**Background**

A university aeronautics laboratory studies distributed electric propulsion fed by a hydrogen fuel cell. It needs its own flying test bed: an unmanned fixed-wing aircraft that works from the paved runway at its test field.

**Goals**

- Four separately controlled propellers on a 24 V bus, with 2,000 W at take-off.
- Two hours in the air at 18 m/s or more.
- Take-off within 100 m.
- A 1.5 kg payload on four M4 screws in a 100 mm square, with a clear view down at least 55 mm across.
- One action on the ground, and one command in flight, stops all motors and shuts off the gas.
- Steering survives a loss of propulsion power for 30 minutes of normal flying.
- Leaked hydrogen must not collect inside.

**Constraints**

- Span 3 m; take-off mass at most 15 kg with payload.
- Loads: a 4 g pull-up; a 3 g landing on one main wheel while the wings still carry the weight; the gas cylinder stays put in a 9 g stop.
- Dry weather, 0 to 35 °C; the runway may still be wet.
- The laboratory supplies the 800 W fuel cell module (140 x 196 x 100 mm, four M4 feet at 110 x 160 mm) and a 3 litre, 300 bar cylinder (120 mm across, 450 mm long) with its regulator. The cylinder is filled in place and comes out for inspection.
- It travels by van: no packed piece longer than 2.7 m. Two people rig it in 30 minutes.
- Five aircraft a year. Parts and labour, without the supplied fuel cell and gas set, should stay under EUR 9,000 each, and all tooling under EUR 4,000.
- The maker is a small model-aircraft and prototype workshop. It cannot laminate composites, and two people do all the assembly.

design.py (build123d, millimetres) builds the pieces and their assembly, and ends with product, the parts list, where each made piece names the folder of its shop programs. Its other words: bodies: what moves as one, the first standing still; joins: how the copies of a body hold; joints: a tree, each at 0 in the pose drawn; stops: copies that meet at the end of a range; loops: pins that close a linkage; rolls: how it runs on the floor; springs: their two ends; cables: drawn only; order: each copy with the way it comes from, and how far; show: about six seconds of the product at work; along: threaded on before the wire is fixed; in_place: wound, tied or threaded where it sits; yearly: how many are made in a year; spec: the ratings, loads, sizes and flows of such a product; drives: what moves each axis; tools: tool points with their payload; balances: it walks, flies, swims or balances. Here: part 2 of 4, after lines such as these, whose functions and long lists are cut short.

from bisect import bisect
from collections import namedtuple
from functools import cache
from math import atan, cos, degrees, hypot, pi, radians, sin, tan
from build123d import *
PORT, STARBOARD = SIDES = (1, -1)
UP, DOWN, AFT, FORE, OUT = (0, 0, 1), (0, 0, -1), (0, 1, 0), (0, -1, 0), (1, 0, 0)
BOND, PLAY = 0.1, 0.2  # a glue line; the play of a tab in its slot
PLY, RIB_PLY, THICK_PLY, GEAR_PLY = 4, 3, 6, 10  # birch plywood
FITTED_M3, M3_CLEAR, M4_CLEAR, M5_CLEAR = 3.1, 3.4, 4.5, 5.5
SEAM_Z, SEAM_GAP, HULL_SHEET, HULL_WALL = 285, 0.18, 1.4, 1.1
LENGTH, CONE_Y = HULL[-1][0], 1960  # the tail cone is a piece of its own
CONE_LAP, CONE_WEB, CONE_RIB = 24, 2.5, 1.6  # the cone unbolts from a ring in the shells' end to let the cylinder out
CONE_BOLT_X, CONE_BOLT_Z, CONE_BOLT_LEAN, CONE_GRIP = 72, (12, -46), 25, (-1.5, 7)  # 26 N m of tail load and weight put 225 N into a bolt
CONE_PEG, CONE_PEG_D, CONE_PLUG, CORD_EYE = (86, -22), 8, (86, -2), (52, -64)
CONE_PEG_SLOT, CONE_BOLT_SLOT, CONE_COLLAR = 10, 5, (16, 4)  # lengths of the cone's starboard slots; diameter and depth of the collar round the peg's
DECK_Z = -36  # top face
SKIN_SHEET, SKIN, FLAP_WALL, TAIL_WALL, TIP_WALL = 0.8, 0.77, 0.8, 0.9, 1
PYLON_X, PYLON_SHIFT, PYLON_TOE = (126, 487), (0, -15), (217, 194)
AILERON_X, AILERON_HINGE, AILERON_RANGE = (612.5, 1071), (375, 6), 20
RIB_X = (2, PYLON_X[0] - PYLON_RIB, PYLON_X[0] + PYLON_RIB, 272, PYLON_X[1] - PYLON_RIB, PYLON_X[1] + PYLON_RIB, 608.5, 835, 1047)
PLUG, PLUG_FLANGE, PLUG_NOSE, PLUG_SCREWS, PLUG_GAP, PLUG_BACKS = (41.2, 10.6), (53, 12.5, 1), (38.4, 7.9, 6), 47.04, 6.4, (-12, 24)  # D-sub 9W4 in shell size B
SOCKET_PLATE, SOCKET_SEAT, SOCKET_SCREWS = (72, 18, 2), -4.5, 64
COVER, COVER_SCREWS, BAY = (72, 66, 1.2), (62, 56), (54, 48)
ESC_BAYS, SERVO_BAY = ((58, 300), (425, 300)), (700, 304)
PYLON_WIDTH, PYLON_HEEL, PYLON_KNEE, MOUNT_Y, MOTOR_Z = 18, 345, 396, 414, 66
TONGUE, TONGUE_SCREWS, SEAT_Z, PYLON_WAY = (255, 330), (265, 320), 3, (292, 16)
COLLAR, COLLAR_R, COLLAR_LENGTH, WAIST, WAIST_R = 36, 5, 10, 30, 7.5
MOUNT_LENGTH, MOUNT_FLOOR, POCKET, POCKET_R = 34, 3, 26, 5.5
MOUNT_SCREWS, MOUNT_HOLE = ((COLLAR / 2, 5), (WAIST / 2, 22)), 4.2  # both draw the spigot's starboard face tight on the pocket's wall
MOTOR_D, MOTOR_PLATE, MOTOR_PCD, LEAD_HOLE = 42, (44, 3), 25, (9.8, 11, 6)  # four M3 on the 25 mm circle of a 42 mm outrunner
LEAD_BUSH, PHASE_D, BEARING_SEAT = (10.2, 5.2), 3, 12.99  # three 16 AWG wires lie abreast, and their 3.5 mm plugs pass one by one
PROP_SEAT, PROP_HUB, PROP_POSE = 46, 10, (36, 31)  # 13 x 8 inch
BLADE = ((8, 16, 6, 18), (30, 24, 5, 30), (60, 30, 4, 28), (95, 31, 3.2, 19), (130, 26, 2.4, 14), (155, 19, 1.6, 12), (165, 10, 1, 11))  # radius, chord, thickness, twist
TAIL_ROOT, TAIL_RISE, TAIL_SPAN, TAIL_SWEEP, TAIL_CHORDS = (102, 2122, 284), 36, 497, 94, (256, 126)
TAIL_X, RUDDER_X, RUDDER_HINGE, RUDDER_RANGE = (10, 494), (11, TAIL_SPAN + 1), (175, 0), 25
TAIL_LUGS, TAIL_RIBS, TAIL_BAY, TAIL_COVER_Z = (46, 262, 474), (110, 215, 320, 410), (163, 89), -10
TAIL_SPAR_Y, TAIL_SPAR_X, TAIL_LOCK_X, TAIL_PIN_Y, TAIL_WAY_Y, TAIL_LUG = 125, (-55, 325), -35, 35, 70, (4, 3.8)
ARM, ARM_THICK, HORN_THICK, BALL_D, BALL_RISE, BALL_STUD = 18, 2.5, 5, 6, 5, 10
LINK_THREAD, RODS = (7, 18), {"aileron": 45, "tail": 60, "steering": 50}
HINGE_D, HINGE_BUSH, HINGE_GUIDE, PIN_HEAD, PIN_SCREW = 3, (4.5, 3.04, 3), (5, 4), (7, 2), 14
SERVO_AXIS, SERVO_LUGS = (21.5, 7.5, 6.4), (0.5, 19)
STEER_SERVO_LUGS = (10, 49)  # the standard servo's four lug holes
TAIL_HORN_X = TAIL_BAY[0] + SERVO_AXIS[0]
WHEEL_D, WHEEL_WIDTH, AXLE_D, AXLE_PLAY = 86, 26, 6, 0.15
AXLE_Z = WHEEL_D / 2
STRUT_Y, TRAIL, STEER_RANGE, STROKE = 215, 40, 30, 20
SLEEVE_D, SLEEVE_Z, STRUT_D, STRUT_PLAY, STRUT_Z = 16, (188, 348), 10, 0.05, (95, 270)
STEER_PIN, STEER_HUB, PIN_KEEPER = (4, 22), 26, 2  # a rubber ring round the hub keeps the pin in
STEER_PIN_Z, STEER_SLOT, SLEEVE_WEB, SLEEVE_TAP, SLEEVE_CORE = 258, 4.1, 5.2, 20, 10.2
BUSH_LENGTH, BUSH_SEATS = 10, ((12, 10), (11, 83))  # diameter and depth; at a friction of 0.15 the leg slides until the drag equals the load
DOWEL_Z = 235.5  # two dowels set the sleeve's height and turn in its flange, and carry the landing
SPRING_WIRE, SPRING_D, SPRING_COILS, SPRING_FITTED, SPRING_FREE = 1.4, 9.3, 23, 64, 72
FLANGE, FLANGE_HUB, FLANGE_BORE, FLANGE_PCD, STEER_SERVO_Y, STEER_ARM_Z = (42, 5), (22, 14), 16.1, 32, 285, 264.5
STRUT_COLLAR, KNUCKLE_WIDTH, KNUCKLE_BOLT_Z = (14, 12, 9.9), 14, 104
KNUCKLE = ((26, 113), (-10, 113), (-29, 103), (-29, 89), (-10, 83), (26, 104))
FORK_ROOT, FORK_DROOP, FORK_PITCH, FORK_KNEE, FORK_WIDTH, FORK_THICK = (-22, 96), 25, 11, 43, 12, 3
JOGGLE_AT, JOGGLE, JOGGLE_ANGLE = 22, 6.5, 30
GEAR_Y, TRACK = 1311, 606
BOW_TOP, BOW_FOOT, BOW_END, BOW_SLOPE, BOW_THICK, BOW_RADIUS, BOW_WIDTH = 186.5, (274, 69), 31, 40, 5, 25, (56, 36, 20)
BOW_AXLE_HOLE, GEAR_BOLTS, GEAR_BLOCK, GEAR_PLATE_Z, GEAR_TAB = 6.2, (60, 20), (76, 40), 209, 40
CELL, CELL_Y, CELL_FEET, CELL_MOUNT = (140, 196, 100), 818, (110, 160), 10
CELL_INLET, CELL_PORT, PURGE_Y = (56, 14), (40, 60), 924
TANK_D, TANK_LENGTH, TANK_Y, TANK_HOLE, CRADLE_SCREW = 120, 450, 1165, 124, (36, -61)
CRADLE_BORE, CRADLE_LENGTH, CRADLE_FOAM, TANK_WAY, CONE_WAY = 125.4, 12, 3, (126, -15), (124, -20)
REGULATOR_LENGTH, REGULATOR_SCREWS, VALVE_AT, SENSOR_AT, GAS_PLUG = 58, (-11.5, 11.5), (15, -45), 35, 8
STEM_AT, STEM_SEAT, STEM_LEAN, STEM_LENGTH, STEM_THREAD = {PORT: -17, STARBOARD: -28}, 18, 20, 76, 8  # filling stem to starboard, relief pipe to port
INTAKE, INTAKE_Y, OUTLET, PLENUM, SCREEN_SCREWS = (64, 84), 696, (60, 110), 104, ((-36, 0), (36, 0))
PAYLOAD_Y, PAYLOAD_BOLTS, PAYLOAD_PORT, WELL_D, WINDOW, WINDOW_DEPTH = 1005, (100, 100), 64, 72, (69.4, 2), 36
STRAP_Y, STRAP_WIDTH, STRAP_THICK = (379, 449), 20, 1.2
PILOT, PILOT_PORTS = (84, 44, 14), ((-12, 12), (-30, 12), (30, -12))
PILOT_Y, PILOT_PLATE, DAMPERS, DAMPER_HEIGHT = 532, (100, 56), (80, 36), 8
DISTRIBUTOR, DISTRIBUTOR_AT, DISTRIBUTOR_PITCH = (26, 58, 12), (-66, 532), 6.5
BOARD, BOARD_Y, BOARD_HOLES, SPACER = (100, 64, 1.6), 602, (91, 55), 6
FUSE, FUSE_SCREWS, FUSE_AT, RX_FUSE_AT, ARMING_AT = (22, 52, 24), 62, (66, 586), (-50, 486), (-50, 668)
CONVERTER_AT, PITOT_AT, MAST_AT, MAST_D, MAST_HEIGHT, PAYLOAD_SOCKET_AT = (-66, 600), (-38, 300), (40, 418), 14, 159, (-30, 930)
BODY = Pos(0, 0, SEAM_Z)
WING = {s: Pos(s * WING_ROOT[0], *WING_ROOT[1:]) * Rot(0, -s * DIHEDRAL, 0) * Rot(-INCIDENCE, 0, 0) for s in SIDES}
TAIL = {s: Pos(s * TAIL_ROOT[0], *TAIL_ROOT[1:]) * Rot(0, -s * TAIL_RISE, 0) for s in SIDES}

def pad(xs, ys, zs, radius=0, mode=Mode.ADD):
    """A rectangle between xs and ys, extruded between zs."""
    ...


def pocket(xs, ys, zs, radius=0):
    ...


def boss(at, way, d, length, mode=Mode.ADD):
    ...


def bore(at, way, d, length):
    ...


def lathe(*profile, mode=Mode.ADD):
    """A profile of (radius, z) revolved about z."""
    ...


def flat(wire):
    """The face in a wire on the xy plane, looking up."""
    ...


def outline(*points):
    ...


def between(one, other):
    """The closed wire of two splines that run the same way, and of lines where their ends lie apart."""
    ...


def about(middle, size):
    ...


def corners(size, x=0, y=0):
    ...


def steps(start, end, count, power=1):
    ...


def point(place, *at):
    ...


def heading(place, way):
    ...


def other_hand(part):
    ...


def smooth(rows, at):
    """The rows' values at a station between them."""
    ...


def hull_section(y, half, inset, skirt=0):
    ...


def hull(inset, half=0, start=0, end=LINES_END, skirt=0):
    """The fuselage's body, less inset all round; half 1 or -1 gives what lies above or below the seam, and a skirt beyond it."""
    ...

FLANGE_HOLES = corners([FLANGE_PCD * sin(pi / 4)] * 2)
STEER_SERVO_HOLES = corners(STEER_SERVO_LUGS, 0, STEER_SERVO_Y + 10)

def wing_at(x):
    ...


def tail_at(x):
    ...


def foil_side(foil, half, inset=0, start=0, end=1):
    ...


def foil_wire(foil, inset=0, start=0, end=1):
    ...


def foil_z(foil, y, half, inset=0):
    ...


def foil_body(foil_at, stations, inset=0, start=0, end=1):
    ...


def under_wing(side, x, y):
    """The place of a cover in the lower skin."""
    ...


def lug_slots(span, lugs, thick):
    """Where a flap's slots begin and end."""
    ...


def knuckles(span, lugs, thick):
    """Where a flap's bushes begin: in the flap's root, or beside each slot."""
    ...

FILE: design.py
def control_surface(foil_at, span, hinge, lugs, lug, horn_x, hollow_to):
    """A flap with a round nose, slots for lugs of (thickness, radius), and a horn below; its one chamber is open at the root to blow the powder out."""
    y, z = hinge
    slots, behind = lug_slots(span, lugs, lug[0]), y + lug[1] + 2

    def section(x, inset):
        foil = foil_at(x)
        top, bottom = (foil_side(foil, h, inset, (y - foil.nose) / foil.chord, hollow_to if inset else 1) for h in (1, -1))
        nose = Edge.make_three_point_arc(top[0], (top[0] + bottom[0]) / 2 - Vector(0, (top[0].Z - bottom[0].Z) / 2, 0), bottom[0])
        return Wire([Edge.make_spline(top), Edge.make_line(top[-1], bottom[-1]), Edge.make_spline(bottom), nose])
    with BuildPart() as room:
        add(Solid.make_loft([section(span[0] + 2, FLAP_WALL), section(span[1] - 2, FLAP_WALL)], ruled=True))
        pocket((horn_x - HORN_THICK, horn_x), (y - 20, y + 100), (-30, 30))
        for start, end in slots:
            pocket((start - 1.2, end + 4), (y - 20, behind), (-30, 30))
        bore((span[0], y, z), OUT, 9, 4)
        bore((span[0], y, z), OUT, HINGE_GUIDE[1] + 2 * FLAP_WALL, lugs[-1] - span[0])  # a tube leads the pin from bush to bush
    with BuildPart() as flap:
        add(Solid.make_loft([section(x, 0) for x in span], ruled=True))
        add(room.part, mode=Mode.SUBTRACT)
        for x, rim in ((span[0], 1.6), (horn_x - HORN_THICK / 2, 2.2)):
            foil = foil_at(x)
            ends = (behind, y + 0.55 * (foil.nose + foil.chord - y))
            with BuildSketch(Plane.YZ.offset(x)):
                add(outline(*[(v, foil_z(foil, v, h) - rim * h) for h in (1, -1) for v in ends[::h]]))
            extrude(amount=3, both=True, mode=Mode.SUBTRACT)
        bore((span[1] - 3, behind + 4, z), OUT, 4, 3)
        with BuildSketch(Plane.YZ.offset(horn_x)):
            add(outline((y - 3.5, z - 3), (y + 15, foil_z(foil_at(horn_x), y + 15, -1) + 1), (y + 3.7, z - ARM - 1.4), (y - 3.5, z - ARM)))
            with Locations((y, z - ARM)):
                Circle(4)
                Circle(FITTED_M3 / 2, mode=Mode.SUBTRACT)
        extrude(amount=-HORN_THICK)
        for slot in slots:
            pocket(slot, (y - 20, y + lug[1] + 0.6), (-30, 30))
        bore((span[0], y, z), OUT, HINGE_GUIDE[1], lugs[-1] + 10 - span[0])
        for x in knuckles(span, lugs, lug[0]):
            bore((x, y, z), OUT, HINGE_BUSH[0] + BOND, HINGE_BUSH[2])
    return flap.part


def make_hinge_pin(length):
    with BuildPart() as piece:
        lathe((0, 0), (HINGE_D / 2, 0), (HINGE_D / 2, length - 3), (0.5, length), (0, length))
    return piece.part


def make_pin_head():
    """It is bonded on a hinge pin to draw it by; one screw keeps it in"""
    length, thick = PIN_HEAD
    with BuildPart() as piece:
        with BuildSketch():
            SlotCenterPoint((PIN_SCREW / 2, 0), (0, 0), 7)
        extrude(amount=thick)
        boss((0, 0, 0), UP, 7, length)
        with Locations((0, 0), (PIN_SCREW, 0)):
            Hole(HINGE_D / 2 + BOND)
    return piece.part


NEST, CONE_NEST = Rot(0, -48, 0), Rot(46, 0, 0)  # long prints stand corner to corner in the printer's room


def nested(part, side):
    with BuildPart() as piece:
        add(NEST * (part if side == PORT else other_hand(part)))
    return piece.part


@cache
def aileron():
    return control_surface(wing_at, AILERON_X, AILERON_HINGE, RIB_X[-3:], (RIB_PLY, 5), SERVO_BAY[0] + SERVO_AXIS[0], 0.985)


def make_aileron(side):
    return nested(aileron(), side)


def make_bay_frame():
    with BuildPart() as piece:
        pad(about(0, COVER[0] + 12), about(0, COVER[1] + 12), (0, 1.4), 8)
        pad(about(0, BAY[0] + 6), about(0, BAY[1] + 6), (0, 5.5), 4)
        with BuildSketch():
            with Locations(*corners(COVER_SCREWS)):
                Circle(6)
        extrude(amount=6, taper=25)
        pocket(about(0, BAY[0]), about(0, BAY[1]), (0, 6), 3)
        with Locations(*corners(COVER_SCREWS)):
            Hole(0.85)
    return piece.part


def make_controller_cover():
    with BuildPart() as piece:  # it is the speed controller's heat sink
        pad(about(0, COVER[0]), about(0, COVER[1]), (0, COVER[2]), 4)
        with Locations(*corners(COVER_SCREWS)):
            Hole(1.2)
    return piece.part


def make_servo_cover(side):
    if side == STARBOARD:
        return other_hand(make_servo_cover(PORT))
    with BuildPart() as piece:
        add(make_controller_cover())
        for y in about(0, 2 * SERVO_LUGS[1]):
            boss((SERVO_LUGS[0], y, 0), UP, 6.5, SERVO_AXIS[2] - 1)
            bore((SERVO_LUGS[0], y, 0), UP, 1.7, SERVO_AXIS[2])
        pocket(about(SERVO_AXIS[0] - ARM_THICK / 2, 4), about(SERVO_AXIS[1], 18), (0, COVER[2]), 1)
    return piece.part


# ---------------------------------------------------------------- pylons and drives

def make_pylon(k):
    """The inner (0) or outer (1) pylon: hollow for the phase wires, with a tongue down to its seat and a spigot for the mount."""
    x, shift, toe, spigot = PYLON_X[k], PYLON_SHIFT[k], PYLON_TOE[k], POCKET - PLAY
    heel, knee, head = PYLON_HEEL + shift, PYLON_KNEE + shift, MOUNT_Y + shift
    (low, high), depth = about(MOTOR_Z, POCKET - 1), MOUNT_LENGTH - MOUNT_FLOOR
    skin = [(y, max(foil_z(wing_at(v), y, 1, -BOND) for v in about(x, PYLON_WIDTH))) for y in steps(toe, heel, 8)]
    (_, toe_z), (_, heel_z) = skin[0], skin[-1]
    with BuildPart() as piece:
        with BuildSketch(Plane.YZ) as side:
            add(outline((toe, 0), (toe, toe_z + 2.5), (knee, high), (head, high), (head, low), (head - 6, low), (heel, heel_z + 1), (heel, 0)))
            fillet(side.vertices().sort_by_distance((knee, high))[0], 60)
        extrude(amount=PYLON_WIDTH / 2, both=True)
        fillet([e for e in piece.edges() if abs(e.center().X) > 1 and toe + 1 < e.center().Y < head - 1 and e.bounding_box().max.Z > MOTOR_Z], 2.2)
        with BuildSketch(Plane.YZ):
            add(flat(between(skin, [(y, -1) for y, _ in skin])))
        extrude(amount=PYLON_WIDTH, both=True, mode=Mode.SUBTRACT)
        with BuildSketch():  # the toe runs out narrow
            for s in SIDES:
                add(outline((s * 4, toe - 1), (s * (PYLON_WIDTH / 2 + 1), toe + 36), (s * PYLON_WIDTH, toe - 1)))
        extrude(amount=MOTOR_Z, mode=Mode.SUBTRACT)
        pad(about(0, PYLON_WIDTH - 2), [y + shift for y in TONGUE], (SEAT_Z, toe_z + 4), 3)
        with BuildSketch(Plane((-PLAY / 2, head, MOTOR_Z), x_dir=OUT, z_dir=AFT)):  # its end takes the thrust from the pocket's floor
            RectangleRounded(spigot, spigot, POCKET_R)
        extrude(amount=depth)
        chamfer(piece.faces().sort_by(Axis.Y)[-1].edges(), 0.8)
        with BuildSketch(Plane.YZ):
            front, back = about(PYLON_WAY[0] + shift, 40)
            add(outline((front, 0), (front, toe_z + 9), (knee, high - 3), (head - 2, high - 3), (head - 2, low + 2), (head - 7, low + 2), (heel - 3, heel_z + 4), (back, toe_z), (back, 0)))
        extrude(amount=PYLON_WIDTH / 2 - 1.8, both=True, mode=Mode.SUBTRACT)
        pocket((-5.5, 5.5), (head - 3, head + depth), (low + 2, high - 3))
        pocket((0, 9.5), (head + 3, head + depth), (low + 2, high - 3))
        pocket((-7, 7), (head + depth - 8, head + depth), (low - 1, MOTOR_Z))
        for u, v in MOTOR_HOLES:  # room for the motor screws' heads
            pocket((0.6 * u, 2 * u), (head + depth - 4, head + depth), (MOTOR_Z + 0.6 * v, MOTOR_Z + 2 * v))
        bore((-10, PYLON_WAY[0] + shift, PYLON_WAY[1]), OUT, 12, 20)
        for y in TONGUE_SCREWS:
            bore((0, y + shift, SEAT_Z), UP, 5, 10)
        for _, y in MOUNT_SCREWS:
            bore((-POCKET / 2, head + y, MOTOR_Z), OUT, 5, 8)
    return piece.part


MOTOR_HOLES = corners([MOTOR_PCD * sin(pi / 4)] * 2)


def lead_slot(size, length, mode=Mode.SUBTRACT):
    with BuildSketch() as slot:
        with Locations((0, LEAD_HOLE[0])):
            SlotOverall(*size)
    extrude(slot.sketch, length, mode=mode)


def make_motor_mount():
    with BuildPart() as piece:
        pad(about(0, WAIST), about(0, WAIST), (-MOUNT_LENGTH, 0), WAIST_R)
        pad(about(0, COLLAR), about(0, COLLAR), (-MOUNT_LENGTH, COLLAR_LENGTH - MOUNT_LENGTH), COLLAR_R)
        pocket(about(0, POCKET), about(0, POCKET), (-MOUNT_LENGTH, -MOUNT_FLOOR), POCKET_R)
        for x, y in MOTOR_HOLES:
            bore((x, y, 0), DOWN, M3_CLEAR, MOUNT_FLOOR)
        lead_slot(LEAD_HOLE[1:], -MOUNT_FLOOR)
        for x, z in MOUNT_SCREWS:
            bore((-x, 0, z - MOUNT_LENGTH), OUT, MOUNT_HOLE, x)
    return piece.part


def make_motor_plate():
    with BuildPart() as piece:  # it spreads the motor's heat
        boss((0, 0, 0), UP, *MOTOR_PLATE)
        with Locations(*MOTOR_HOLES):
            Hole(M3_CLEAR / 2)
        lead_slot(LEAD_HOLE[1:], MOTOR_PLATE[1])
    return piece.part


def make_lead_bush():
    with BuildPart() as piece:
        lead_slot([size - BOND for size in LEAD_HOLE[1:]], MOUNT_FLOOR + MOTOR_PLATE[1], Mode.ADD)
        lead_slot(LEAD_BUSH, MOUNT_FLOOR + MOTOR_PLATE[1])
    return piece.part


MOTOR_BEARINGS = (3, 30)  # two 695


def make_motor_stator():
    seat = BEARING_SEAT / 2
    with BuildPart() as piece:
        lathe((seat, 0), (17, 0), (MOTOR_D / 2, 7), (MOTOR_D / 2, 14), (19.5, 14), (19.5, 9), (8, 9), (8, 34), (seat, 34), (seat, 30), (5.6, 30), (5.6, 7), (seat, 7))
        with BuildSketch(Plane.XY.offset(17)):  # twelve wound teeth
            Circle(17.2)
            Circle(7.9, mode=Mode.SUBTRACT)
            with PolarLocations(14.5, 12):
                Rectangle(8, 2, mode=Mode.SUBTRACT)
        extrude(amount=15)
        for x, y in MOTOR_HOLES:
            bore((x, y, 0), UP, 3, 9)
        lead_slot(LEAD_BUSH, 9)
    return piece.part


def make_motor_bell():
    with BuildPart() as piece:
        lathe((0, 1), (2.5, 1), (2.5, 2.25), (2, 2.25), (2, 3), (2.5, 3), (2.5, 34), (3.5, 34), (3.5, 37), (19.5, 37), (19.5, 15), (MOTOR_D / 2, 15),
              (MOTOR_D / 2, 39), (19, 41), (9, 41), (9, PROP_SEAT), (3, PROP_SEAT), (3, PROP_SEAT + 20), (0, PROP_SEAT + 20))
        with BuildSketch(Plane.XY.offset(17)):  # fourteen magnets
            with PolarLocations(18.7, 14):
                Rectangle(2.2, 6.4)
        extrude(amount=15)
        with BuildSketch(Plane.XY.offset(37)):
            with PolarLocations(14, 6):
                Circle(4)
        extrude(amount=4, mode=Mode.SUBTRACT)
    return piece.part


def make_propeller(side):
    with BuildPart() as blade:
        for radius in steps(BLADE[0][0], BLADE[-1][0], 20):
            chord, thick, twist = smooth(BLADE, radius)
            with BuildSketch(Plane.YZ.offset(radius)):
                Ellipse(chord / 2, thick / 2, rotation=-side * twist)
        loft()
    with BuildPart() as piece:
        boss((0, 0, 0), UP, 24, PROP_HUB)
        with Locations((0, 0, PROP_HUB / 2)), PolarLocations(0, 2):
            add(blade.part)
        Hole(3.025)
    return piece.part


# ---------------------------------------------------------------- tail

CONE_BOLTS = [Pos(s * CONE_BOLT_X, CONE_Y, z) * Rot(-90 - CONE_BOLT_LEAN, 0, 0) for s in SIDES for z in CONE_BOLT_Z]  # the key reaches them through the belly


def make_cone_frame():
    """A ring that laps the end of both shells, with a rib behind each pair of the tail's bolts and two pegs for its twist"""
    def inside(wall, end):
        return Solid.make_loft([hull_section(y, 0, HULL_WALL + BOND + wall) for y in (CONE_Y - CONE_LAP - wall, end)], ruled=True)
    with BuildPart() as room:
        add(inside(1.2, CONE_Y - CONE_WEB))
        for s in SIDES:
            pocket(about(s * CONE_BOLT_X, CONE_RIB), (0, CONE_Y), (-100, 100))
        for at in CONE_BOLTS:
            bore(at.position, heading(at, DOWN), 11, 13)
    with BuildPart() as piece:
        add(inside(0, CONE_Y))
        add(room.part, mode=Mode.SUBTRACT)
        bore((0, CONE_Y, CONE_WAY[1]), FORE, CONE_WAY[0], CONE_WEB)
        bore((CORD_EYE[0], CONE_Y, CORD_EYE[1]), FORE, 4, CONE_WEB)
        for at in CONE_BOLTS:
            bore(point(at, 0, 0, 2), heading(at, DOWN), 5, 13.5)
        for s in SIDES:
            pocket((s * 90, s * 120), (0, CONE_Y - CONE_WEB), about(0, PLY + PLAY))
            pocket(about(s * CONE_PLUG[0], 10 + PLAY), (0, CONE_Y), about(CONE_PLUG[1], 4.4 + PLAY))
            boss((s * CONE_PEG[0], CONE_Y, CONE_PEG[1]), AFT, CONE_PEG_D, 6)
        chamfer(piece.edges().group_by(Axis.Y)[-1], 2)
    return piece.part


def make_tail_cone():
    """The flat end of the fuselage, with its flange, the roots of the two panels and the sockets for their spars."""
    root = BODY.inverse() * TAIL[PORT]
    span, normal = heading(root, OUT), heading(root, UP)
    with BuildPart() as stub:
        inner = tail_at(0)._replace(nose=-14, chord=268, thick=34)
        add(Solid.make_loft([Pos(62, TAIL_ROOT[1], -1) * foil_wire(inner), root * foil_wire(tail_at(TAIL_X[0] - BOND))], ruled=True))
    with BuildPart() as sockets:
        boss(point(root, TAIL_SPAR_X[0] - 2, TAIL_SPAR_Y, 0), span, 15, 80)
        boss(point(root, TAIL_LOCK_X, TAIL_SPAR_Y, -30), normal, 10, 43)
        boss(point(root, -12, TAIL_PIN_Y, 0), span, 9, 30)
        pad(about(CONE_BOLT_X, CONE_RIB), (CONE_Y, CONE_Y + CONE_LAP), (-100, 100))
        for at in CONE_BOLTS[:2]:
            boss(at.position, heading(at, UP), 10, 220)
    with BuildPart() as holes:
        for at in CONE_BOLTS[:2]:
            boss(point(at, 0, 0, -2), heading(at, UP), M4_CLEAR, 20)
            boss(point(at, 0, 0, CONE_GRIP[1]), heading(at, UP), 8, 220)
        for (x, z), d in ((CONE_PEG, CONE_PEG_D + PLAY), (CONE_PLUG, 15)):
            boss((x, CONE_Y, z), AFT, d, CONE_WEB)
        with BuildSketch(Plane(point(root, TAIL_X[0], RUDDER_HINGE[0] - PIN_SCREW / 2, 0), x_dir=AFT, z_dir=span)):  # for the hinge pin's head
            SlotCenterToCenter(PIN_SCREW, 9)
        extrude(amount=-2 * PIN_HEAD[0])
        boss(point(root, TAIL_SPAR_X[0], TAIL_SPAR_Y, 0), span, 10.2, 80)
        boss(point(root, -13, TAIL_PIN_Y, 0), span, 4.2, 30)
        boss(point(root, -13, TAIL_WAY_Y, 0), span, 9, 30)
        for z, d, length in ((-40, 6.5, 32), (-8, 3.1, 8), (0, 2.3, 14)):
            boss(point(root, TAIL_LOCK_X, TAIL_SPAR_Y, z), normal, d, length)
    with BuildPart() as room:
        add(hull(HULL_WALL, 0, CONE_Y + CONE_WEB, LENGTH - 12))
        with BuildSketch(Plane.XZ.offset(-TAIL_ROOT[1] - TAIL_SPAR_Y)):  # the bulkhead that ties the sockets together
            Rectangle(300, 200)
            with Locations((0, -18)):
                SlotOverall(60, 34, mode=Mode.SUBTRACT)
        extrude(amount=1.2, both=True, mode=Mode.SUBTRACT)
        add([sockets.part, other_hand(sockets.part)], mode=Mode.SUBTRACT)
    with BuildPart() as cone:
        add(hull(0, 0, CONE_Y, LENGTH))
        add([stub.part, other_hand(stub.part)])
        add(room.part, mode=Mode.SUBTRACT)
        add([holes.part, other_hand(holes.part)], mode=Mode.SUBTRACT)
        bore((0, CONE_Y, CONE_WAY[1]), AFT, CONE_WAY[0], CONE_WEB)
        # The port peg locates the cone; the starboard peg and bolts pass through slots that lie across the fuselage
        peg = Plane((STARBOARD * CONE_PEG[0], CONE_Y, CONE_PEG[1]), x_dir=OUT, z_dir=AFT)
        boss(peg.origin, AFT, *CONE_COLLAR)
        with BuildSketch(peg):
            SlotOverall(CONE_PEG_SLOT, CONE_PEG_D + PLAY)
        extrude(amount=CONE_COLLAR[1], mode=Mode.SUBTRACT)
        with BuildSketch(*CONE_BOLTS[2:]):
            SlotOverall(CONE_BOLT_SLOT, M4_CLEAR)
        extrude(amount=CONE_GRIP[1], both=True, mode=Mode.SUBTRACT)
    with BuildPart() as piece:
        add(CONE_NEST * cone.part)
    return piece.part


@cache
def tail_panel():
    (root, tip), (hinge, _), (bay_x, bay_y) = TAIL_X, RUDDER_HINGE, TAIL_BAY
    seat = TAIL_COVER_Z + COVER[2]
    with BuildPart() as room:
        add(foil_body(tail_at, (root + 4, tip + 1), TAIL_WALL, 0.02, 0.8))
        pocket((0, 500), (hinge - 11, 300), (-20, 20))
        for x in TAIL_RIBS:
            pocket(about(x, 1.5), (0, 300), (-20, 20))
        add(foil_body(tail_at, (TAIL_RIBS[0] - 2, TAIL_RIBS[-1] + 2), 2.4, 0.08, 0.3))  # windows for the powder and the servo's lead
        bore((root, hinge - PIN_SCREW, 0), OUT, 9, 9)
    with BuildPart() as cove:  # for the ruddervator's nose
        with Locations(Plane(((root + tip) / 2, hinge, 0), x_dir=AFT, z_dir=OUT)):
            Cone(*[foil_z(tail_at(x), hinge, 1) + 0.7 for x in TAIL_X], tip - root)
        for x in TAIL_LUGS:
            pocket(about(x, TAIL_LUG[0]), (0, 300), (-20, 20))
    with BuildPart() as panel:
        add(foil_body(tail_at, TAIL_X))
        pocket((0, 500), (hinge - 4.5, 300), (-20, 20))
        add(cove.part, mode=Mode.SUBTRACT)
        add(room.part, mode=Mode.SUBTRACT)
        for x in TAIL_LUGS:
            with BuildSketch(Plane((x, hinge - 4, 0), x_dir=AFT, z_dir=OUT)):
                SlotCenterToCenter(8, 2 * TAIL_LUG[1])
            extrude(amount=TAIL_LUG[0] / 2, both=True)
        pocket(about(TAIL_HORN_X - HORN_THICK / 2, HORN_THICK + 2), (hinge - 9.5, 300), (-20, -2))
        pad(about(bay_x, COVER[0] + 4), about(bay_y, COVER[1] + 4), (seat - 0.9, seat + 6), 6)
        pocket(about(bay_x, COVER[0] + 0.6), about(bay_y, COVER[1] + 0.6), (-20, seat), 4.3)
        pocket(about(bay_x, BAY[0]), about(bay_y, BAY[1]), (seat, 0), 3)
        for x, y in corners(COVER_SCREWS, *TAIL_BAY):
            bore((x, y, seat), UP, 1.7, 6)
        bore((root, hinge, 0), OUT, HINGE_BUSH[0] + BOND, tip)
        bore((root, hinge - PIN_SCREW, 0), OUT, 4, 7.5)
        bore((root, TAIL_SPAR_Y, 0), OUT, 10.2, TAIL_SPAR_X[1] - root)
        bore((root, TAIL_PIN_Y, 0), OUT, 4.1, 5)
        bore((root, TAIL_WAY_Y, 0), OUT, 9, 5)
    return panel.part


def make_tail_panel(side):
    return nested(tail_panel(), side)


def make_tail_cap():
    with BuildPart() as piece:
        add(foil_body(tail_at, (TAIL_X[1] + 0.1, TAIL_SPAN + 1)))
        pocket((0, 500), (RUDDER_HINGE[0] - 5.5, 300), (-20, 20))
        extrude(Face(foil_wire(tail_at(TAIL_X[1] + 0.1), TAIL_WALL + 0.15, 0.05, 0.55)), 6, dir=(-1, 0, 0))
    return piece.part


@cache
def ruddervator():
    return control_surface(tail_at, RUDDER_X, RUDDER_HINGE, TAIL_LUGS, TAIL_LUG, TAIL_HORN_X, 0.94)


def make_ruddervator(side):
    return nested(ruddervator(), side)


# ---------------------------------------------------------------- servos and linkages

Link = namedtuple("Link", "servo hinge out arm")  # a parallelogram: the two axes' places, their direction, and the way of both arms


def flap_link(cover, frame, hand, bay_x, hinge):
    return Link(point(cover, hand * SERVO_AXIS[0], *SERVO_AXIS[1:]), point(frame, bay_x + hand * SERVO_AXIS[0], *hinge), heading(frame, (hand, 0, 0)), heading(frame, DOWN))


def arm_place(link):
    return Plane(link.servo, x_dir=link.arm, z_dir=link.out).location


def rod_place(link):
    return Plane(link.servo + link.arm * ARM, x_dir=link.hinge - link.servo, z_dir=link.out).location


def rod_length(link):
    return (link.hinge - link.servo).length


WING_COVERS = [under_wing(s, *SERVO_BAY) for s in SIDES]
TAIL_COVERS = [TAIL[s] * Pos(s * TAIL_BAY[0], TAIL_BAY[1], TAIL_COVER_Z) for s in SIDES]
LINKS = [*(flap_link(cover, WING[s], s, s * SERVO_BAY[0], AILERON_HINGE) for cover, s in zip(WING_COVERS, SIDES)),
         *(flap_link(cover, TAIL[s], s, s * TAIL_BAY[0], RUDDER_HINGE) for cover, s in zip(TAIL_COVERS, SIDES)),
         Link(Vector(0, STEER_SERVO_Y, STEER_ARM_Z), Vector(0, STRUT_Y, STEER_ARM_Z), Vector(UP), Vector(OUT))]


def link_ends(link):
    """The places of a pushrod's two ball links, on the servo's arm and on the horn."""
    return [rod_place(link), rod_place(link) * Pos(rod_length(link), 0, 0) * Rot(0, 0, 180)]


def pushrod_place(link, length):
    return rod_place(link) * Pos((rod_length(link) + length) / 2, 0, BALL_RISE) * Rot(0, 90, 0)


def make_pushrod(length):
    with BuildPart() as piece:  # M3; the ball links are screwed along it to trim
        boss((0, 0, 0), DOWN, 3, length)
    return piece.part


def make_ball_stud():
    with BuildPart() as piece:
        with BuildSketch():
            RegularPolygon(2.75, 6, major_radius=False)
        extrude(amount=1.8)
        boss((0, 0, BALL_RISE), DOWN, 3, BALL_RISE + BALL_STUD)
        with Locations((0, 0, BALL_RISE)):
            Sphere(BALL_D / 2)
    return piece.part


def make_ball_link():
    start, end = LINK_THREAD
    with BuildPart() as piece:
        boss((0, 0, BALL_RISE - 2), UP, BALL_D + 3, 4)
        boss((3.4, 0, BALL_RISE), OUT, 5.4, end - 3.4)
        bore((start, 0, BALL_RISE), OUT, 3, end - start)
        with Locations((0, 0, BALL_RISE)):
            Sphere(BALL_D / 2 + 0.01, mode=Mode.SUBTRACT)
    return piece.part


def make_wing_servo():
    lugs = SERVO_LUGS[0] - SERVO_AXIS[0]
    with BuildPart() as piece:  # 30 x 10 x 35
        pad(about(SERVO_AXIS[1], 30), (-5, 5), (-39, -4), 1.5)
        pad(about(SERVO_AXIS[1], 44), (-1, 1), about(lugs, 7))
        for x in about(SERVO_AXIS[1], 2 * SERVO_LUGS[1]):
            bore((x, -1, lugs), AFT, 2.4, 2)
        bore((0, 0, -4), DOWN, 5.05, 7)
    return piece.part


def make_steering_servo():
    tabs = SEAM_Z + DECK_Z - STEER_ARM_Z
    with BuildPart() as piece:  # standard size, 40 x 20 x 38
        pad((-10, 30), (-10, 10), (-43, -5), 1.5)
        pad((-17.5, 37.5), (-9, 9), (tabs, tabs + 2.5), 2)
        boss((0, 0, -5), UP, 13, 1)
        for y, x in STEER_SERVO_HOLES:
            bore((x - STEER_SERVO_Y, y, tabs), UP, 2.6, 2.5)
        bore((0, 0, -4), DOWN, 5.05, 7)
    return piece.part


def make_servo_rail():
    """It lies under the deck and takes two of the steering servo's screws"""
    with BuildPart() as piece:
        pad((-12, 12), (-3.5, 3.5), (0, -8), 1.5)
        with GridLocations(STEER_SERVO_LUGS[0], 1, 2, 1):
            Hole(0.85)
    return piece.part

def make_servo_arm():
    with BuildPart() as piece:  # the output shaft with its arm on a 25-tooth spline
        with BuildSketch():
            Circle(4.5)
            with Locations((ARM / 2, 0)):
                SlotCenterToCenter(ARM, 7)
        extrude(amount=-ARM_THICK)
        boss((0, 0, 0), DOWN, 5, 10.95)
        bore((ARM, 0, 0), DOWN, FITTED_M3, ARM_THICK)
    return piece.part


# ---------------------------------------------------------------- landing gear

def make_nose_sleeve():
    length, pin = SLEEVE_Z[1] - SLEEVE_Z[0], STEER_PIN_Z - SLEEVE_Z[0]
    r, core, ((wide, shallow), (narrow, deep)) = SLEEVE_D / 2, SLEEVE_CORE / 2, BUSH_SEATS
    with BuildPart() as piece:
        lathe((wide / 2 + 0.3, 0), (r - 0.5, 0), (r, 0.5), (r, length - 0.5), (r - 0.5, length), (6, length), (6, length - SLEEVE_TAP), (core, length - SLEEVE_TAP),
              (core, deep), (narrow / 2, deep), (narrow / 2, shallow), (wide / 2, shallow), (wide / 2, 0.3))  # M12 for the preload screw
        bore((-r, 0, DOWEL_Z - SLEEVE_Z[0]), OUT, FITTED_M3, SLEEVE_D)
        for s in SIDES:
            pocket((-r, r), (s * SLEEVE_WEB / 2, s * r), about(pin, STEER_SLOT))  # the ends of these slots limit the steering
    return piece.part


FLANGE_DOWEL = DOWEL_Z - (SEAM_Z + DECK_Z - PLY)


def make_nose_flange():
    (d, thick), (hub, length), r = FLANGE, FLANGE_HUB, FLANGE_BORE / 2
    with BuildPart() as piece:
        lathe((r + 0.3, 0), (d / 2, 0), (d / 2, -thick), (hub / 2, -thick), (hub / 2, 0.5 - length), (hub / 2 - 0.5, -length), (r + 0.3, -length), (r, 0.3 - length), (r, -0.3))
        with Locations(*FLANGE_HOLES):
            Hole(1.5)
        bore((-hub / 2, 0, FLANGE_DOWEL), OUT, FITTED_M3, hub)
    return piece.part


STRUT_SLOT = [STEER_PIN_Z - STRUT_Z[0] - z for z in (STROKE - 0.05, 0.05)]  # its ends limit the stroke


def make_nose_strut():
    r, length = (STRUT_D - STRUT_PLAY) / 2, STRUT_Z[1] - STRUT_Z[0]
    with BuildPart() as piece:
        lathe((0, 0), (r - 0.5, 0), (r, 0.5), (r, length - 0.5), (r - 0.5, length), (0, length))
        with BuildSketch(Plane.XZ):
            with Locations((0, sum(STRUT_SLOT) / 2)):
                SlotCenterToCenter(STRUT_SLOT[1] - STRUT_SLOT[0], STEER_SLOT, rotation=90)
        extrude(amount=STRUT_D, both=True, mode=Mode.SUBTRACT)
        bore((-STRUT_D, 0, KNUCKLE_BOLT_Z - STRUT_Z[0]), OUT, FITTED_M3, 2 * STRUT_D)
    return piece.part


def make_strut_bush(seat):
    r, inner = seat[0] / 2 + 0.03, STRUT_D / 2 + 0.015
    with BuildPart() as piece:
        lathe((inner, 0), (r, 0), (r, BUSH_LENGTH - 1.2), (r - 0.25, BUSH_LENGTH), (inner, BUSH_LENGTH))
    return piece.part


def make_nose_spring():
    return make_tube(SPRING_D, SPRING_D - 2 * SPRING_WIRE, SPRING_FITTED)


def make_strut_collar():
    r, length, inner = STRUT_COLLAR[0] / 2, STRUT_COLLAR[1], STRUT_COLLAR[2] / 2
    with BuildPart() as piece:
        lathe((inner, 0), (r, 0), (r, length - 1), (r - 1, length), (inner, length))
    return piece.part


def make_steering_arm():
    with BuildPart() as piece:
        boss((0, 0, 0), DOWN, STEER_HUB, 13)
        with BuildSketch():
            with Locations((ARM / 2, 0)):
                SlotCenterToCenter(ARM, 9)
        extrude(amount=-HORN_THICK)
        Hole(SLEEVE_D / 2 + 0.15)
        bore((ARM, 0, 0), DOWN, FITTED_M3, HORN_THICK)
        bore((0, -STEER_HUB, STEER_PIN_Z - STEER_ARM_Z), AFT, STEER_PIN[0] + 0.2, 2 * STEER_HUB)
        low, high = about(STEER_PIN_Z - STEER_ARM_Z, PIN_KEEPER + 0.2)
        lathe((STEER_PIN[1] / 2, low), (STEER_HUB, low), (STEER_HUB, high), (STEER_PIN[1] / 2, high), mode=Mode.SUBTRACT)
    return piece.part


def make_pin_keeper():
    with BuildPart() as piece:
        Torus((STEER_PIN[1] + PIN_KEEPER - 0.4) / 2, PIN_KEEPER / 2)
    return piece.part


FORK = Pos(0, *FORK_ROOT) * Rot(-FORK_DROOP, 0, 0)
FORK_BOLTS = [point(FORK, 0, u, 0) for u in (0, FORK_PITCH)]
FORK_AXLE = point(FORK.inverse(), 0, TRAIL, AXLE_Z)
FORK_OUTSIDE = KNUCKLE_WIDTH / 2 + JOGGLE + FORK_THICK


def knuckle_profile():
    with BuildSketch() as profile:
        add(outline(*KNUCKLE))
        fillet(profile.vertices(), 4)
    return profile.sketch


def make_knuckle():
    with BuildPart() as piece:
        extrude(knuckle_profile(), KNUCKLE_WIDTH / 2, both=True)
        bore((0, KNUCKLE[0][1], 0), FORE, STRUT_D, 30)
        with Locations((0, KNUCKLE_BOLT_Z), *[(p.Y, p.Z) for p in FORK_BOLTS]):
            Hole(FITTED_M3 / 2)
    return piece.part


def fork_profile(stretch=0):
    """A fork arm from the side; in the flat its joggle is longer by stretch."""
    knee, axle = Vector(FORK_KNEE + stretch, 0), Vector(FORK_AXLE.Y + stretch, FORK_AXLE.Z)
    with BuildSketch() as profile:
        SlotCenterPoint(knee / 2, knee, FORK_WIDTH)
        SlotCenterPoint((knee + axle) / 2, axle, FORK_WIDTH)
        with Locations(axle):
            Circle(FORK_WIDTH / 2 + 1)
            Circle(AXLE_D / 2 + 0.05, mode=Mode.SUBTRACT)
        with Locations((0, 0), (FORK_PITCH, 0)):
            Circle(1.6, mode=Mode.SUBTRACT)
    return profile.sketch


def bent_strip(middle, radius, thick):
    """The edge of a strip that is bent along these points of its middle line, to an inside radius."""
    with BuildSketch() as edge:
        with BuildLine():
            line = FilletPolyline(*middle, radius=radius + thick / 2, mode=Mode.PRIVATE)
            sides = []
            for s in SIDES:
                rims = [[e @ t + (e % t).cross(Vector(UP)) * (s * thick / 2) for t in (0, 0.5, 1)] for e in line.wire().order_edges()]
                for k, rim in enumerate(rims):
                    ThreePointArc(*rim) if k % 2 else Line(rim[0], rim[2])
                sides.append((rims[0][0], rims[-1][2]))
            for a, b in zip(*sides):
                Line(a, b)
        make_face()
    return edge.sketch


def make_fork_arm(side):
    middle = [(-20, 0), (JOGGLE_AT, 0), (JOGGLE_AT + JOGGLE / tan(radians(JOGGLE_ANGLE)), side * JOGGLE), (120, side * JOGGLE)]
    with BuildPart() as piece:
        extrude(Plane.XZ * bent_strip(middle, FORK_THICK, FORK_THICK), 50, both=True)
        extrude(fork_profile(), 20, both=True, mode=Mode.INTERSECT)
    return piece.part


JOURNAL, CLIP_GROOVE = (AXLE_D - AXLE_PLAY) / 2, (2.5, 0.75)  # groove for a DIN 6799 clip, size 5
NOSE_AXLE_GRIP, MAIN_AXLE_GRIP = 2 * FORK_OUTSIDE + 0.3, WHEEL_WIDTH + 0.4
AXLE_HEAD, AXLE_STUD, AXLE_END, CENTRE_HOLE = (10, 2), 14, 2.5, 1.8
AXLE_COLLAR = (12, TRACK / 2 - MAIN_AXLE_GRIP / 2 - BOW_FOOT[0] - BOW_THICK / 2)


def journal(grip):
    r, width = CLIP_GROOVE
    return [(JOURNAL, 0), (JOURNAL, grip), (r, grip), (r, grip + width), (JOURNAL, grip + width), (JOURNAL, grip + AXLE_END - 0.5), (JOURNAL - 0.5, grip + AXLE_END),
            (CENTRE_HOLE * tan(pi / 6), grip + AXLE_END), (0, grip + AXLE_END - CENTRE_HOLE)]


def make_nose_axle():
    d, head = AXLE_HEAD
    with BuildPart() as piece:
        lathe((0, -head), (d / 2, -head), (d / 2, 0), *journal(NOSE_AXLE_GRIP))
    return piece.part


def make_main_axle():
    d, collar = AXLE_COLLAR
    end = -collar - AXLE_STUD
    with BuildPart() as piece:
        lathe((0, end), (2.3, end), (3, end + 0.7), (3, -collar), (d / 2, -collar), (d / 2, 0), *journal(MAIN_AXLE_GRIP))  # M6 stud
        bore((-d, 0, -collar / 2), OUT, 3, 2 * d)  # a tommy bar holds it against the nut
    return piece.part


BOW_SHOULDER = BOW_FOOT[0] - (BOW_TOP - BOW_FOOT[1]) / tan(radians(BOW_SLOPE))
BOW_TOP_EDGE = ((GEAR_BLOCK[0] / 2, BOW_WIDTH[0] / 2), (BOW_SHOULDER - 15, BOW_WIDTH[1] / 2))  # it narrows as the moment of a 3 g landing falls
BOW_LEG_EDGE = ((BOW_SHOULDER + 15, BOW_WIDTH[1] / 2), (BOW_SHOULDER + 100, BOW_WIDTH[2] / 2))


def make_gear_bow():
    half = [(BOW_SHOULDER, BOW_TOP), BOW_FOOT, (BOW_FOOT[0], BOW_END)]
    edge = [*BOW_TOP_EDGE, *BOW_LEG_EDGE, (TRACK / 2, BOW_WIDTH[2] / 2)]
    edge = [(-x, y) for x, y in reversed(edge)] + edge
    with BuildPart() as piece:
        extrude(Plane.XZ * bent_strip([(-x, z) for x, z in reversed(half)] + half, BOW_RADIUS, BOW_THICK), BOW_WIDTH[0], both=True)
        extrude(outline(*edge, *[(x, -y) for x, y in reversed(edge)]), SEAM_Z, mode=Mode.INTERSECT)
        for x, y in corners(GEAR_BOLTS):
            bore((x, y, 0), UP, M5_CLEAR, SEAM_Z)
        bore((-TRACK / 2, 0, AXLE_Z), OUT, BOW_AXLE_HOLE, TRACK)
    return piece.part


def make_gear_block():
    high = GEAR_PLATE_Z - BOW_TOP - BOW_THICK / 2
    with BuildPart() as piece:
        pad(about(0, GEAR_BLOCK[0]), about(0, GEAR_BLOCK[1]), (0, high), 5)
        pocket((-23, 23), (-17, 17), (0, high), 5)
        with Locations(*corners(GEAR_BOLTS)):
            Hole(M5_CLEAR / 2)
    return piece.part


RIM_D = 56


def wheel_ring(inner, outer):
    """The ring between two diameters of the wheel's lens, which is flat round the axle."""
    with BuildSketch(Plane.XZ) as section:
        Ellipse(WHEEL_D / 2, WHEEL_WIDTH / 2 + 0.2)
        with Locations((inner / 2, 0)):
            Rectangle((outer - inner) / 2, WHEEL_WIDTH, align=(Align.MIN, Align.CENTER), mode=Mode.INTERSECT)
    revolve(section.sketch, Axis.Z)


def make_wheel_hub():
    with BuildPart() as piece:
        wheel_ring(AXLE_D, RIM_D)
        chamfer(piece.edges().filter_by(GeomType.CIRCLE).group_by(SortBy.RADIUS)[0], 0.4)
    return piece.part


def make_tyre():
    with BuildPart() as piece:
        wheel_ring(RIM_D, 2 * WHEEL_D)
    return piece.part


# ---------------------------------------------------------------- hydrogen system

def make_cylinder():
    r, neck = TANK_D / 2, 14
    with BuildPart() as piece:
        with BuildSketch(Plane.XZ) as section:
            add(outline((0, 32), (r, 32), (r, TANK_LENGTH), (0, TANK_LENGTH)))
            fillet(section.vertices().group_by(Axis.X)[-1], r - 6)
            add(outline((0, 0), (neck, 0), (neck, 40), (0, 40)))
        revolve(axis=Axis.Z)
        with BuildSketch(Plane.XZ) as gas:
            add(outline((0, 40), (r - 7, 40), (r - 7, TANK_LENGTH - 8), (0, TANK_LENGTH - 8)))
            fillet(gas.vertices().group_by(Axis.X)[-1], r - 12)
        revolve(axis=Axis.Z, mode=Mode.SUBTRACT)
        bore((0, 0, 0), UP, 18, 45)  # neck thread M18 x 1.5
        boss((0, 0, TANK_LENGTH), UP, 11, 10)  # the end boss takes a cord to draw it out by
        bore((-6, 0, TANK_LENGTH + 5), OUT, 4, 12)
    return piece.part


VALVE_PORT = Pos(VALVE_AT[0], 0, VALVE_AT[1]) * Rot(0, 90, 0)
STEM_PORTS = {s: Pos(0, 0, STEM_AT[s]) * Rot(0, 0, -s * STEM_LEAN) * Rot(-90, 0, 0) * Pos(0, 0, STEM_SEAT) for s in SIDES}
GAS_PORTS = (VALVE_PORT, *STEM_PORTS.values())  # M10 x 1


def make_regulator():
    face = -REGULATOR_LENGTH
    with BuildPart() as piece:
        lathe((0, face), (17, face), (17, -36), (20, -34), (20, -2), (18, 0), (9, 0), (9, 21), (8, 22), (0, 22))
        boss((0, 0, face), DOWN, 11, 12)  # outlet, 6 mm push fitting
        boss((0, 0, -18), FORE, 14, 42)  # pressure sensor; its M8 plug looks through the bulkhead
        boss((0, -SENSOR_AT, -18), DOWN, GAS_PLUG, REGULATOR_LENGTH - 6)
        chamfer(piece.edges().group_by(Axis.Z)[0], 1)
        bore((0, 0, 22), DOWN, 4, 100)
        for x in REGULATOR_SCREWS:
            bore((x, 0, face), UP, 4, 7)
        for port in GAS_PORTS:
            bore(port.position, heading(port, UP), 15, 5)
            bore(port.position, heading(port, DOWN), 10, STEM_THREAD + 1)
        bore(VALVE_PORT.position, (-1, 0, 0), 3, VALVE_AT[0])  # the valve's plunger shuts the passage here; burst disc and check valve close the other ports
    return piece.part


def gas_stem(d, bore_d):
    """A tube with a hexagon and an M10 x 1 end; it is screwed in through the belly."""
    with BuildPart() as stem:
        lathe((0, -STEM_THREAD), (4.5, -STEM_THREAD), (5, 0.5 - STEM_THREAD), (5, 0), (d / 2, 0), (d / 2, STEM_LENGTH), (0, STEM_LENGTH))
        with BuildSketch():
            RegularPolygon(5.5, 6, major_radius=False)
        extrude(amount=5)
        Hole(bore_d / 2)
    return stem.part


def make_relief_pipe():
    return gas_stem(8, 6)


def make_filling_stem():
    with BuildPart() as piece:
        add(gas_stem(8, 3))
        lathe((3, STEM_LENGTH - 9), (4, STEM_LENGTH - 10), (4, STEM_LENGTH - 5), (3, STEM_LENGTH - 6), mode=Mode.SUBTRACT)  # the coupler's groove
    return piece.part


def make_cradle():
    """A foam-lined hoop that the cylinder slides into."""
    with BuildPart() as piece:
        boss((0, 0, 0), UP, CRADLE_BORE + 28, 3)
        pad((-42, 42), (-80, -30), (0, 3), mode=Mode.INTERSECT)
        boss((0, 0, 0), UP, CRADLE_BORE + 4, CRADLE_LENGTH)
        Hole(CRADLE_BORE / 2)
        with Locations(*[(s * CRADLE_SCREW[0], CRADLE_SCREW[1]) for s in SIDES]):
            Hole(M3_CLEAR / 2)
    return piece.part


def make_fuel_cell():
    width, length, high = CELL
    fan = CELL_MOUNT + 10
    top = high - fan
    with BuildPart() as piece:  # air falls through the grille and the stack, and the fan blows it out below
        pad(about(0, width), about(0, length), (0, top), 8)
        chamfer(piece.faces().sort_by(Axis.Z)[-1].edges(), 5)
        boss((0, 0, 0), DOWN, PLENUM - 10, fan)
        lathe((16, -fan), (PLENUM / 2 - 7, -fan), (PLENUM / 2 - 7, 10), (16, 10), mode=Mode.SUBTRACT)
        with BuildSketch(Plane.XY.offset(top)):
            with GridLocations(64, 12, 2, 13):
                Rectangle(50, 5)
        extrude(amount=8 - top, mode=Mode.SUBTRACT)
        boss((CELL_INLET[0], length / 2, CELL_INLET[1]), AFT, 11, 12)  # gas inlet
        boss((0, length / 2, CELL_INLET[1]), AFT, 9, PURGE_Y - CELL_Y - length / 2)  # purge elbow
        boss((0, PURGE_Y - CELL_Y, 2), UP, 11, 18)
        for s in SIDES:  # XT90: the battery's port to port, the output to starboard
            pad(about(s * CELL_PORT[0], 22), (-length / 2 - 6, -length / 2), about(CELL_PORT[1], 12))
        pad(about(0, 14), (-length / 2 - 4, -length / 2), about(CELL_PORT[1], 6))  # serial port and controller's standby supply
        for x, y in corners(CELL_FEET):
            bore((x, y, 0), UP, 4, 8)
    return piece.part


def make_rubber_mount():
    with BuildPart() as piece:
        lathe((2, 0), (7.5, 0), (7.5, CELL_MOUNT), (2, CELL_MOUNT), (2, CELL_MOUNT + 6), (0, CELL_MOUNT + 6), (0, 6.5), (2, 6.5))
    return piece.part


def louvred_neck(size, y, top, lean):
    """A duct's way through the belly, flush with it, with slats that lean into or away from the wind."""
    with BuildPart() as neck:
        pad(about(0, size[0]), about(0, size[1]), (top, -60), 5)
        pocket(about(0, size[0] - 3), about(0, size[1] - 3), (top, -60), 3.5)
        with BuildSketch(Plane.YZ):
            with Locations((0, -39)), GridLocations(14, 1, size[1] // 14, 1):
                Rectangle(1.4, 18, rotation=lean)
        extrude(amount=size[0] / 2 - 1, both=True)
        add(Pos(0, -y, PLY - DECK_Z) * hull(0, 0, 600, 900), mode=Mode.INTERSECT)
    return neck.part


def make_intake_duct():
    with BuildPart() as piece:
        pad(about(0, INTAKE[0] + 14), about(0, INTAKE[1] + 14), (0, -2), 8)
        pocket(about(0, INTAKE[0] - 3), about(0, INTAKE[1] - 3), (0, -2), 3.5)
        add(louvred_neck(INTAKE, INTAKE_Y, -2, -35))
        for x, y in SCREEN_SCREWS:
            boss((x, y, 0), DOWN, 5.6, 9)
            bore((x, y, 0), DOWN, 1.7, 9)
    return piece.part


def make_intake_screen():
    """It stops the nose wheel's grit, its front wall keeps spray off the power board, and it unscrews to be cleaned."""
    width, length = INTAKE[0] + 16, INTAKE[1] + 6
    with BuildPart() as piece:
        pad(about(0, width), about(0, length), (0, 1.6), 3)
        pad(about(0, INTAKE[0] + 4), (-length / 2, 1.2 - length / 2), (0, 26))
        with BuildSketch():
            with GridLocations(20.5, 2.9, 3, 28):
                Rectangle(19.5, 2)
        extrude(amount=1.6, mode=Mode.SUBTRACT)
        with Locations(*SCREEN_SCREWS):
            Hole(1.2)
    return piece.part


def make_outlet_duct():
    with BuildPart() as piece:
        pad(about(0, PLENUM + 16), about(0, OUTLET[1] + 20), (0, -2), 30)
        pad(about(0, PLENUM), about(0, OUTLET[1] + 4), (0, -18), 22)
        pocket(about(0, PLENUM - 3), about(0, OUTLET[1] + 1), (0, -16.5), 20.5)
        pocket(about(0, OUTLET[0] - 3), about(0, OUTLET[1] - 3), (-2, -18), 3.5)
        add(louvred_neck(OUTLET, CELL_Y, -18, 35))
        bore((0, OUTLET[1] / 2 - 3, -22), AFT, 6.5, 6)  # the purge hose ends in the outgoing air
    return piece.part


def make_gas_valve():
    """A cartridge in the regulator's outlet passage; its M8 plug looks through the bulkhead."""
    with BuildPart() as piece:
        lathe((0, -STEM_THREAD), (5, -STEM_THREAD), (5, 0), (7, 0), (7, 6), (10, 6), (10, 32), (0, 32))
        boss((0, 0, SENSOR_AT - VALVE_AT[0]), OUT, GAS_PLUG, REGULATOR_LENGTH + VALVE_AT[1] + 12)
        chamfer(piece.faces().sort_by(Axis.X)[-1].edges(), 1)
        bore((0, 0, 0), DOWN, 3, STEM_THREAD)
    return piece.part


def make_detector_mast():
    """It holds a leak sensor under the canopy's crown."""
    r, inner = MAST_D / 2, MAST_D / 2 - 1.2
    with BuildPart() as piece:
        lathe((inner, -PLY), (r, -PLY), (r, 0), (r + 4, 0), (r + 4, 1.5), (r, 6), (r, MAST_HEIGHT - 4), (r + 2, MAST_HEIGHT - 1.2), (r + 2, MAST_HEIGHT), (inner, MAST_HEIGHT))
    return piece.part


def make_payload_well():
    """The payload looks down through it; a ledge seats the window."""
    r, inner = WELL_D / 2, WINDOW[0] / 2 + BOND
    with BuildPart() as piece:
        lathe((inner, 0), (r + 5, 0), (r + 5, -1.2), (r, -1.2), (r, -60), (inner, -60), (inner, -WINDOW_DEPTH), (inner - 2, -WINDOW_DEPTH), (inner - 2, 1 - WINDOW_DEPTH), (inner, 3 - WINDOW_DEPTH))
        add(Pos(0, -PAYLOAD_Y, PLY - DECK_Z) * hull(0, 0, 900, 1100), mode=Mode.INTERSECT)
    return piece.part


def make_payload_window():
    return make_tube(WINDOW[0], 0, WINDOW[1])


# ---------------------------------------------------------------- electrics

def make_module(width, length, high, sockets=1):
    """A boxed module with keyed sockets in its rear face."""
    with BuildPart() as piece:
        pad(about(0, width), about(0, length), (0, high), 2.5)
        chamfer(piece.faces().sort_by(Axis.Z)[-1].edges(), 1)
        if sockets:
            with BuildSketch(Plane((0, length / 2, high / 2), x_dir=OUT, z_dir=FORE)):
                with GridLocations(12, 1, sockets, 1):
                    Trapezoid(10, 4.4, 78)
            extrude(amount=5, mode=Mode.SUBTRACT)
    return piece.part


def make_autopilot():
    with BuildPart() as piece:
        add(make_module(*PILOT, 6))
        add(make_module(*PILOT, 6), rotation=(0, 0, 180), mode=Mode.INTERSECT)
        with BuildSketch(Plane.XY.offset(PILOT[2])):
            with Locations(*PILOT_PORTS):
                Trapezoid(10, 4.4, 78)
        extrude(amount=-3, mode=Mode.SUBTRACT)
    return piece.part


def make_servo_distributor():
    with BuildPart() as piece:
        add(make_module(*DISTRIBUTOR, 0))
        with BuildSketch(Plane.XY.offset(DISTRIBUTOR[2])):
            with GridLocations(1, DISTRIBUTOR_PITCH, 1, 8):
                Trapezoid(10, 4.4, 78)
        extrude(amount=-3, mode=Mode.SUBTRACT)
    return piece.part


def make_battery_strap(battery):
    width, _, high = battery
    with BuildPart() as piece:
        pad(about(0, width + 2 * STRAP_THICK), about(0, STRAP_WIDTH), (-PLY - STRAP_THICK, high + STRAP_THICK))
        pocket(about(0, width), about(0, STRAP_WIDTH), (-PLY, high))
    return piece.part


def make_autopilot_plate():
    with BuildPart() as piece:
        pad(about(0, PILOT_PLATE[0]), about(0, PILOT_PLATE[1]), (0, RIB_PLY), 6)
        pocket((-26, 26), (-12, 12), (0, RIB_PLY), 6)
    return piece.part


def make_power_board():
    with BuildPart() as piece:
        pad(about(0, BOARD[0]), about(0, BOARD[1]), (0, BOARD[2]))
        with Locations(*corners(BOARD_HOLES)):
            Hole(1.6)
    return piece.part


def make_fuse_holder():
    with BuildPart() as piece:  # MIDI fuse: a snap-on cover hides both M5 studs, and the leads enter at its ends
        add(make_module(*FUSE, 0))
        pad((-6, 6), about(0, FUSE_SCREWS + 10), (0, 3), 3)
        with GridLocations(1, FUSE_SCREWS, 1, 2):
            Hole(M3_CLEAR / 2)
    return piece.part


def make_payload_socket():
    with BuildPart() as piece:
        pad((-10, 10), (-6, 6), (0, 14), 2)
        pocket((-7, 7), (-2.6, 2.6), (8, 14), 1)
    return piece.part


def make_tail_socket():
    with BuildPart() as piece:
        pad((-5, 5), (-14, 4), (-2.2, 2.2))
        pocket((-4, 4), (-6, 4), (-1.4, 1.4))
    return piece.part


def make_tail_plug():
    with BuildPart() as piece:
        pad((-4.02, 4.02), (-5.9, 9), (-1.42, 1.42))
    return piece.part


def make_arming_socket():
    with BuildPart() as piece:
        pad((-8, 8), (-18, 18), (0, 2.5), 3)
        pad((-6, 6), (-11.5, 11.5), (-24, 8), 1)
        pocket((-4.6, 4.6), (-10.1, 10.1), (-24, -13), 2)
    return piece.part


def make_arming_plug():
    with BuildPart() as piece:
        pad((-4.62, 4.62), (-10.12, 10.12), (-24, -13.5), 2)
        pad((-6, 6), (-11.5, 11.5), (-56, -24), 2)
        bore((-6, 0, -48), OUT, 9, 12)
    return piece.part


def plug_flange(z):
    width, high, thick = PLUG_FLANGE
    pad(about(0, width), about(0, high), (z, z + thick), 1)
    for x in about(0, PLUG_SCREWS):
        bore((x, 0, z), UP, FITTED_M3, thick)


def plug_nose(more, zs, mode=Mode.ADD):
    with BuildSketch(Plane.XY.offset(zs[0])) as shell:
        Trapezoid(PLUG_NOSE[0] + more, PLUG_NOSE[1] + more, 80)
        fillet(shell.vertices(), 2.5 + more / 2)
    extrude(shell.sketch, zs[1] - zs[0], mode=mode)


def make_wing_plug():
    """It hangs on the wing's slack leads, and is screwed to its socket before the wing is pushed home."""
    shell = (PLUG_GAP - PLUG_NOSE[2], PLUG_GAP)
    with BuildPart() as piece:
        plug_nose(1.4, shell)
        plug_nose(0.2, shell, Mode.SUBTRACT)
        plug_flange(PLUG_GAP)
        pad(about(0, PLUG[0]), about(0, PLUG[1]), (PLUG_GAP + PLUG_FLANGE[2], PLUG_BACKS[1]), 2)
    return piece.part


def make_wing_socket():
    with BuildPart() as piece:
        pad(about(0, PLUG[0]), about(0, PLUG[1]), (PLUG_BACKS[0], 0), 2)
        plug_flange(-PLUG_FLANGE[2])
        plug_nose(0, (0, PLUG_NOSE[2]))
    return piece.part


def socket_blank():
    width, high, _ = SOCKET_PLATE
    with BuildSketch() as blank:
        RectangleRounded(width, high, 2)
        RectangleRounded(PLUG[0] + PLAY, PLUG[1] + PLAY, 2, mode=Mode.SUBTRACT)
        with GridLocations(SOCKET_SCREWS, 1, 2, 1):
            Circle(1.2, mode=Mode.SUBTRACT)
    return blank.sketch


def make_socket_plate():
    """It unscrews from outside, with the socket and its harness."""
    with BuildPart() as piece:
        extrude(socket_blank(), SOCKET_PLATE[2])
        with GridLocations(PLUG_SCREWS, 1, 2, 1):
            Hole(1.5)
    return piece.part


def make_screw_lock():
    with BuildPart() as piece:
        with BuildSketch():
            RegularPolygon(2.4, 6, major_radius=False)
        extrude(amount=PLUG_GAP)
        boss((0, 0, 0), DOWN, 3, 5)
        bore((0, 0, 1), UP, 3, PLUG_GAP)
    return piece.part


def make_jackscrew():
    with BuildPart() as piece:
        lathe((0, -5), (1.5, -5), (1.5, 0), (2.4, 0), (2.4, 18), (3.5, 18), (3.5, 26), (0, 26))
    return piece.part


def make_pitot_tube():
    with BuildPart() as piece:
        with BuildLine(Plane.YZ):
            FilletPolyline((0, 12), (0, -56), (-42, -56), radius=10)
        with BuildSketch(Plane.XY.offset(12)):
            Circle(2)
            Circle(1, mode=Mode.SUBTRACT)
        sweep()
    return piece.part


# ---------------------------------------------------------------- stock and standard parts

def make_tube(d, inside, length, cross_holes=(), cross_d=0):
    """Tube, rod, washer or ring along z."""
    with BuildPart() as piece:
        boss((0, 0, 0), UP, d, length)
        if inside:
            bore((0, 0, 0), UP, inside, length)
        for z in cross_holes:
            bore((-d, 0, z), OUT, cross_d, 2 * d)
    return piece.part


def make_pin(d, length):
    with BuildPart() as piece:
        boss((0, 0, 0), UP, d, length)
        chamfer(piece.edges().filter_by(GeomType.CIRCLE), 0.3)
    return piece.part


def make_strip(length, width, thick):
    with BuildPart() as piece:
        pad((0, length), about(0, width), about(0, thick))
    return piece.part


def make_screw(d, length, kind="button"):
    head, high = {"cap": (1.5 * d + 1, d), "button": (1.9 * d, 0.55 * d), "tapping": (1.9 * d, 0.8 * d)}[kind]
    with BuildPart() as piece:
        lathe((0, -length), (0.38 * d, -length), (d / 2, 0.12 * d - length), (d / 2, 0), (head / 2, 0), (head / 2, high), (0, high))
        fillet(piece.faces().sort_by(Axis.Z)[-1].edges(), (0.1 if kind == "cap" else 0.7) * high)
        with BuildSketch(Plane.XY.offset(high)):
            RegularPolygon((0.42 if kind == "cap" else 0.32) * d, 6, major_radius=False)
        extrude(amount=-0.6 * high, mode=Mode.SUBTRACT)
    return piece.part


def make_set_screw(d, length):
    with BuildPart() as piece:
        lathe((0, -length), (0.42 * d, -length), (d / 2, 0.08 * d - length), (d / 2, 0), (0, 0))
        with BuildSketch():
            RegularPolygon(d / 4, 6, major_radius=False)
        extrude(amount=-0.4 * length, mode=Mode.SUBTRACT)
    return piece.part
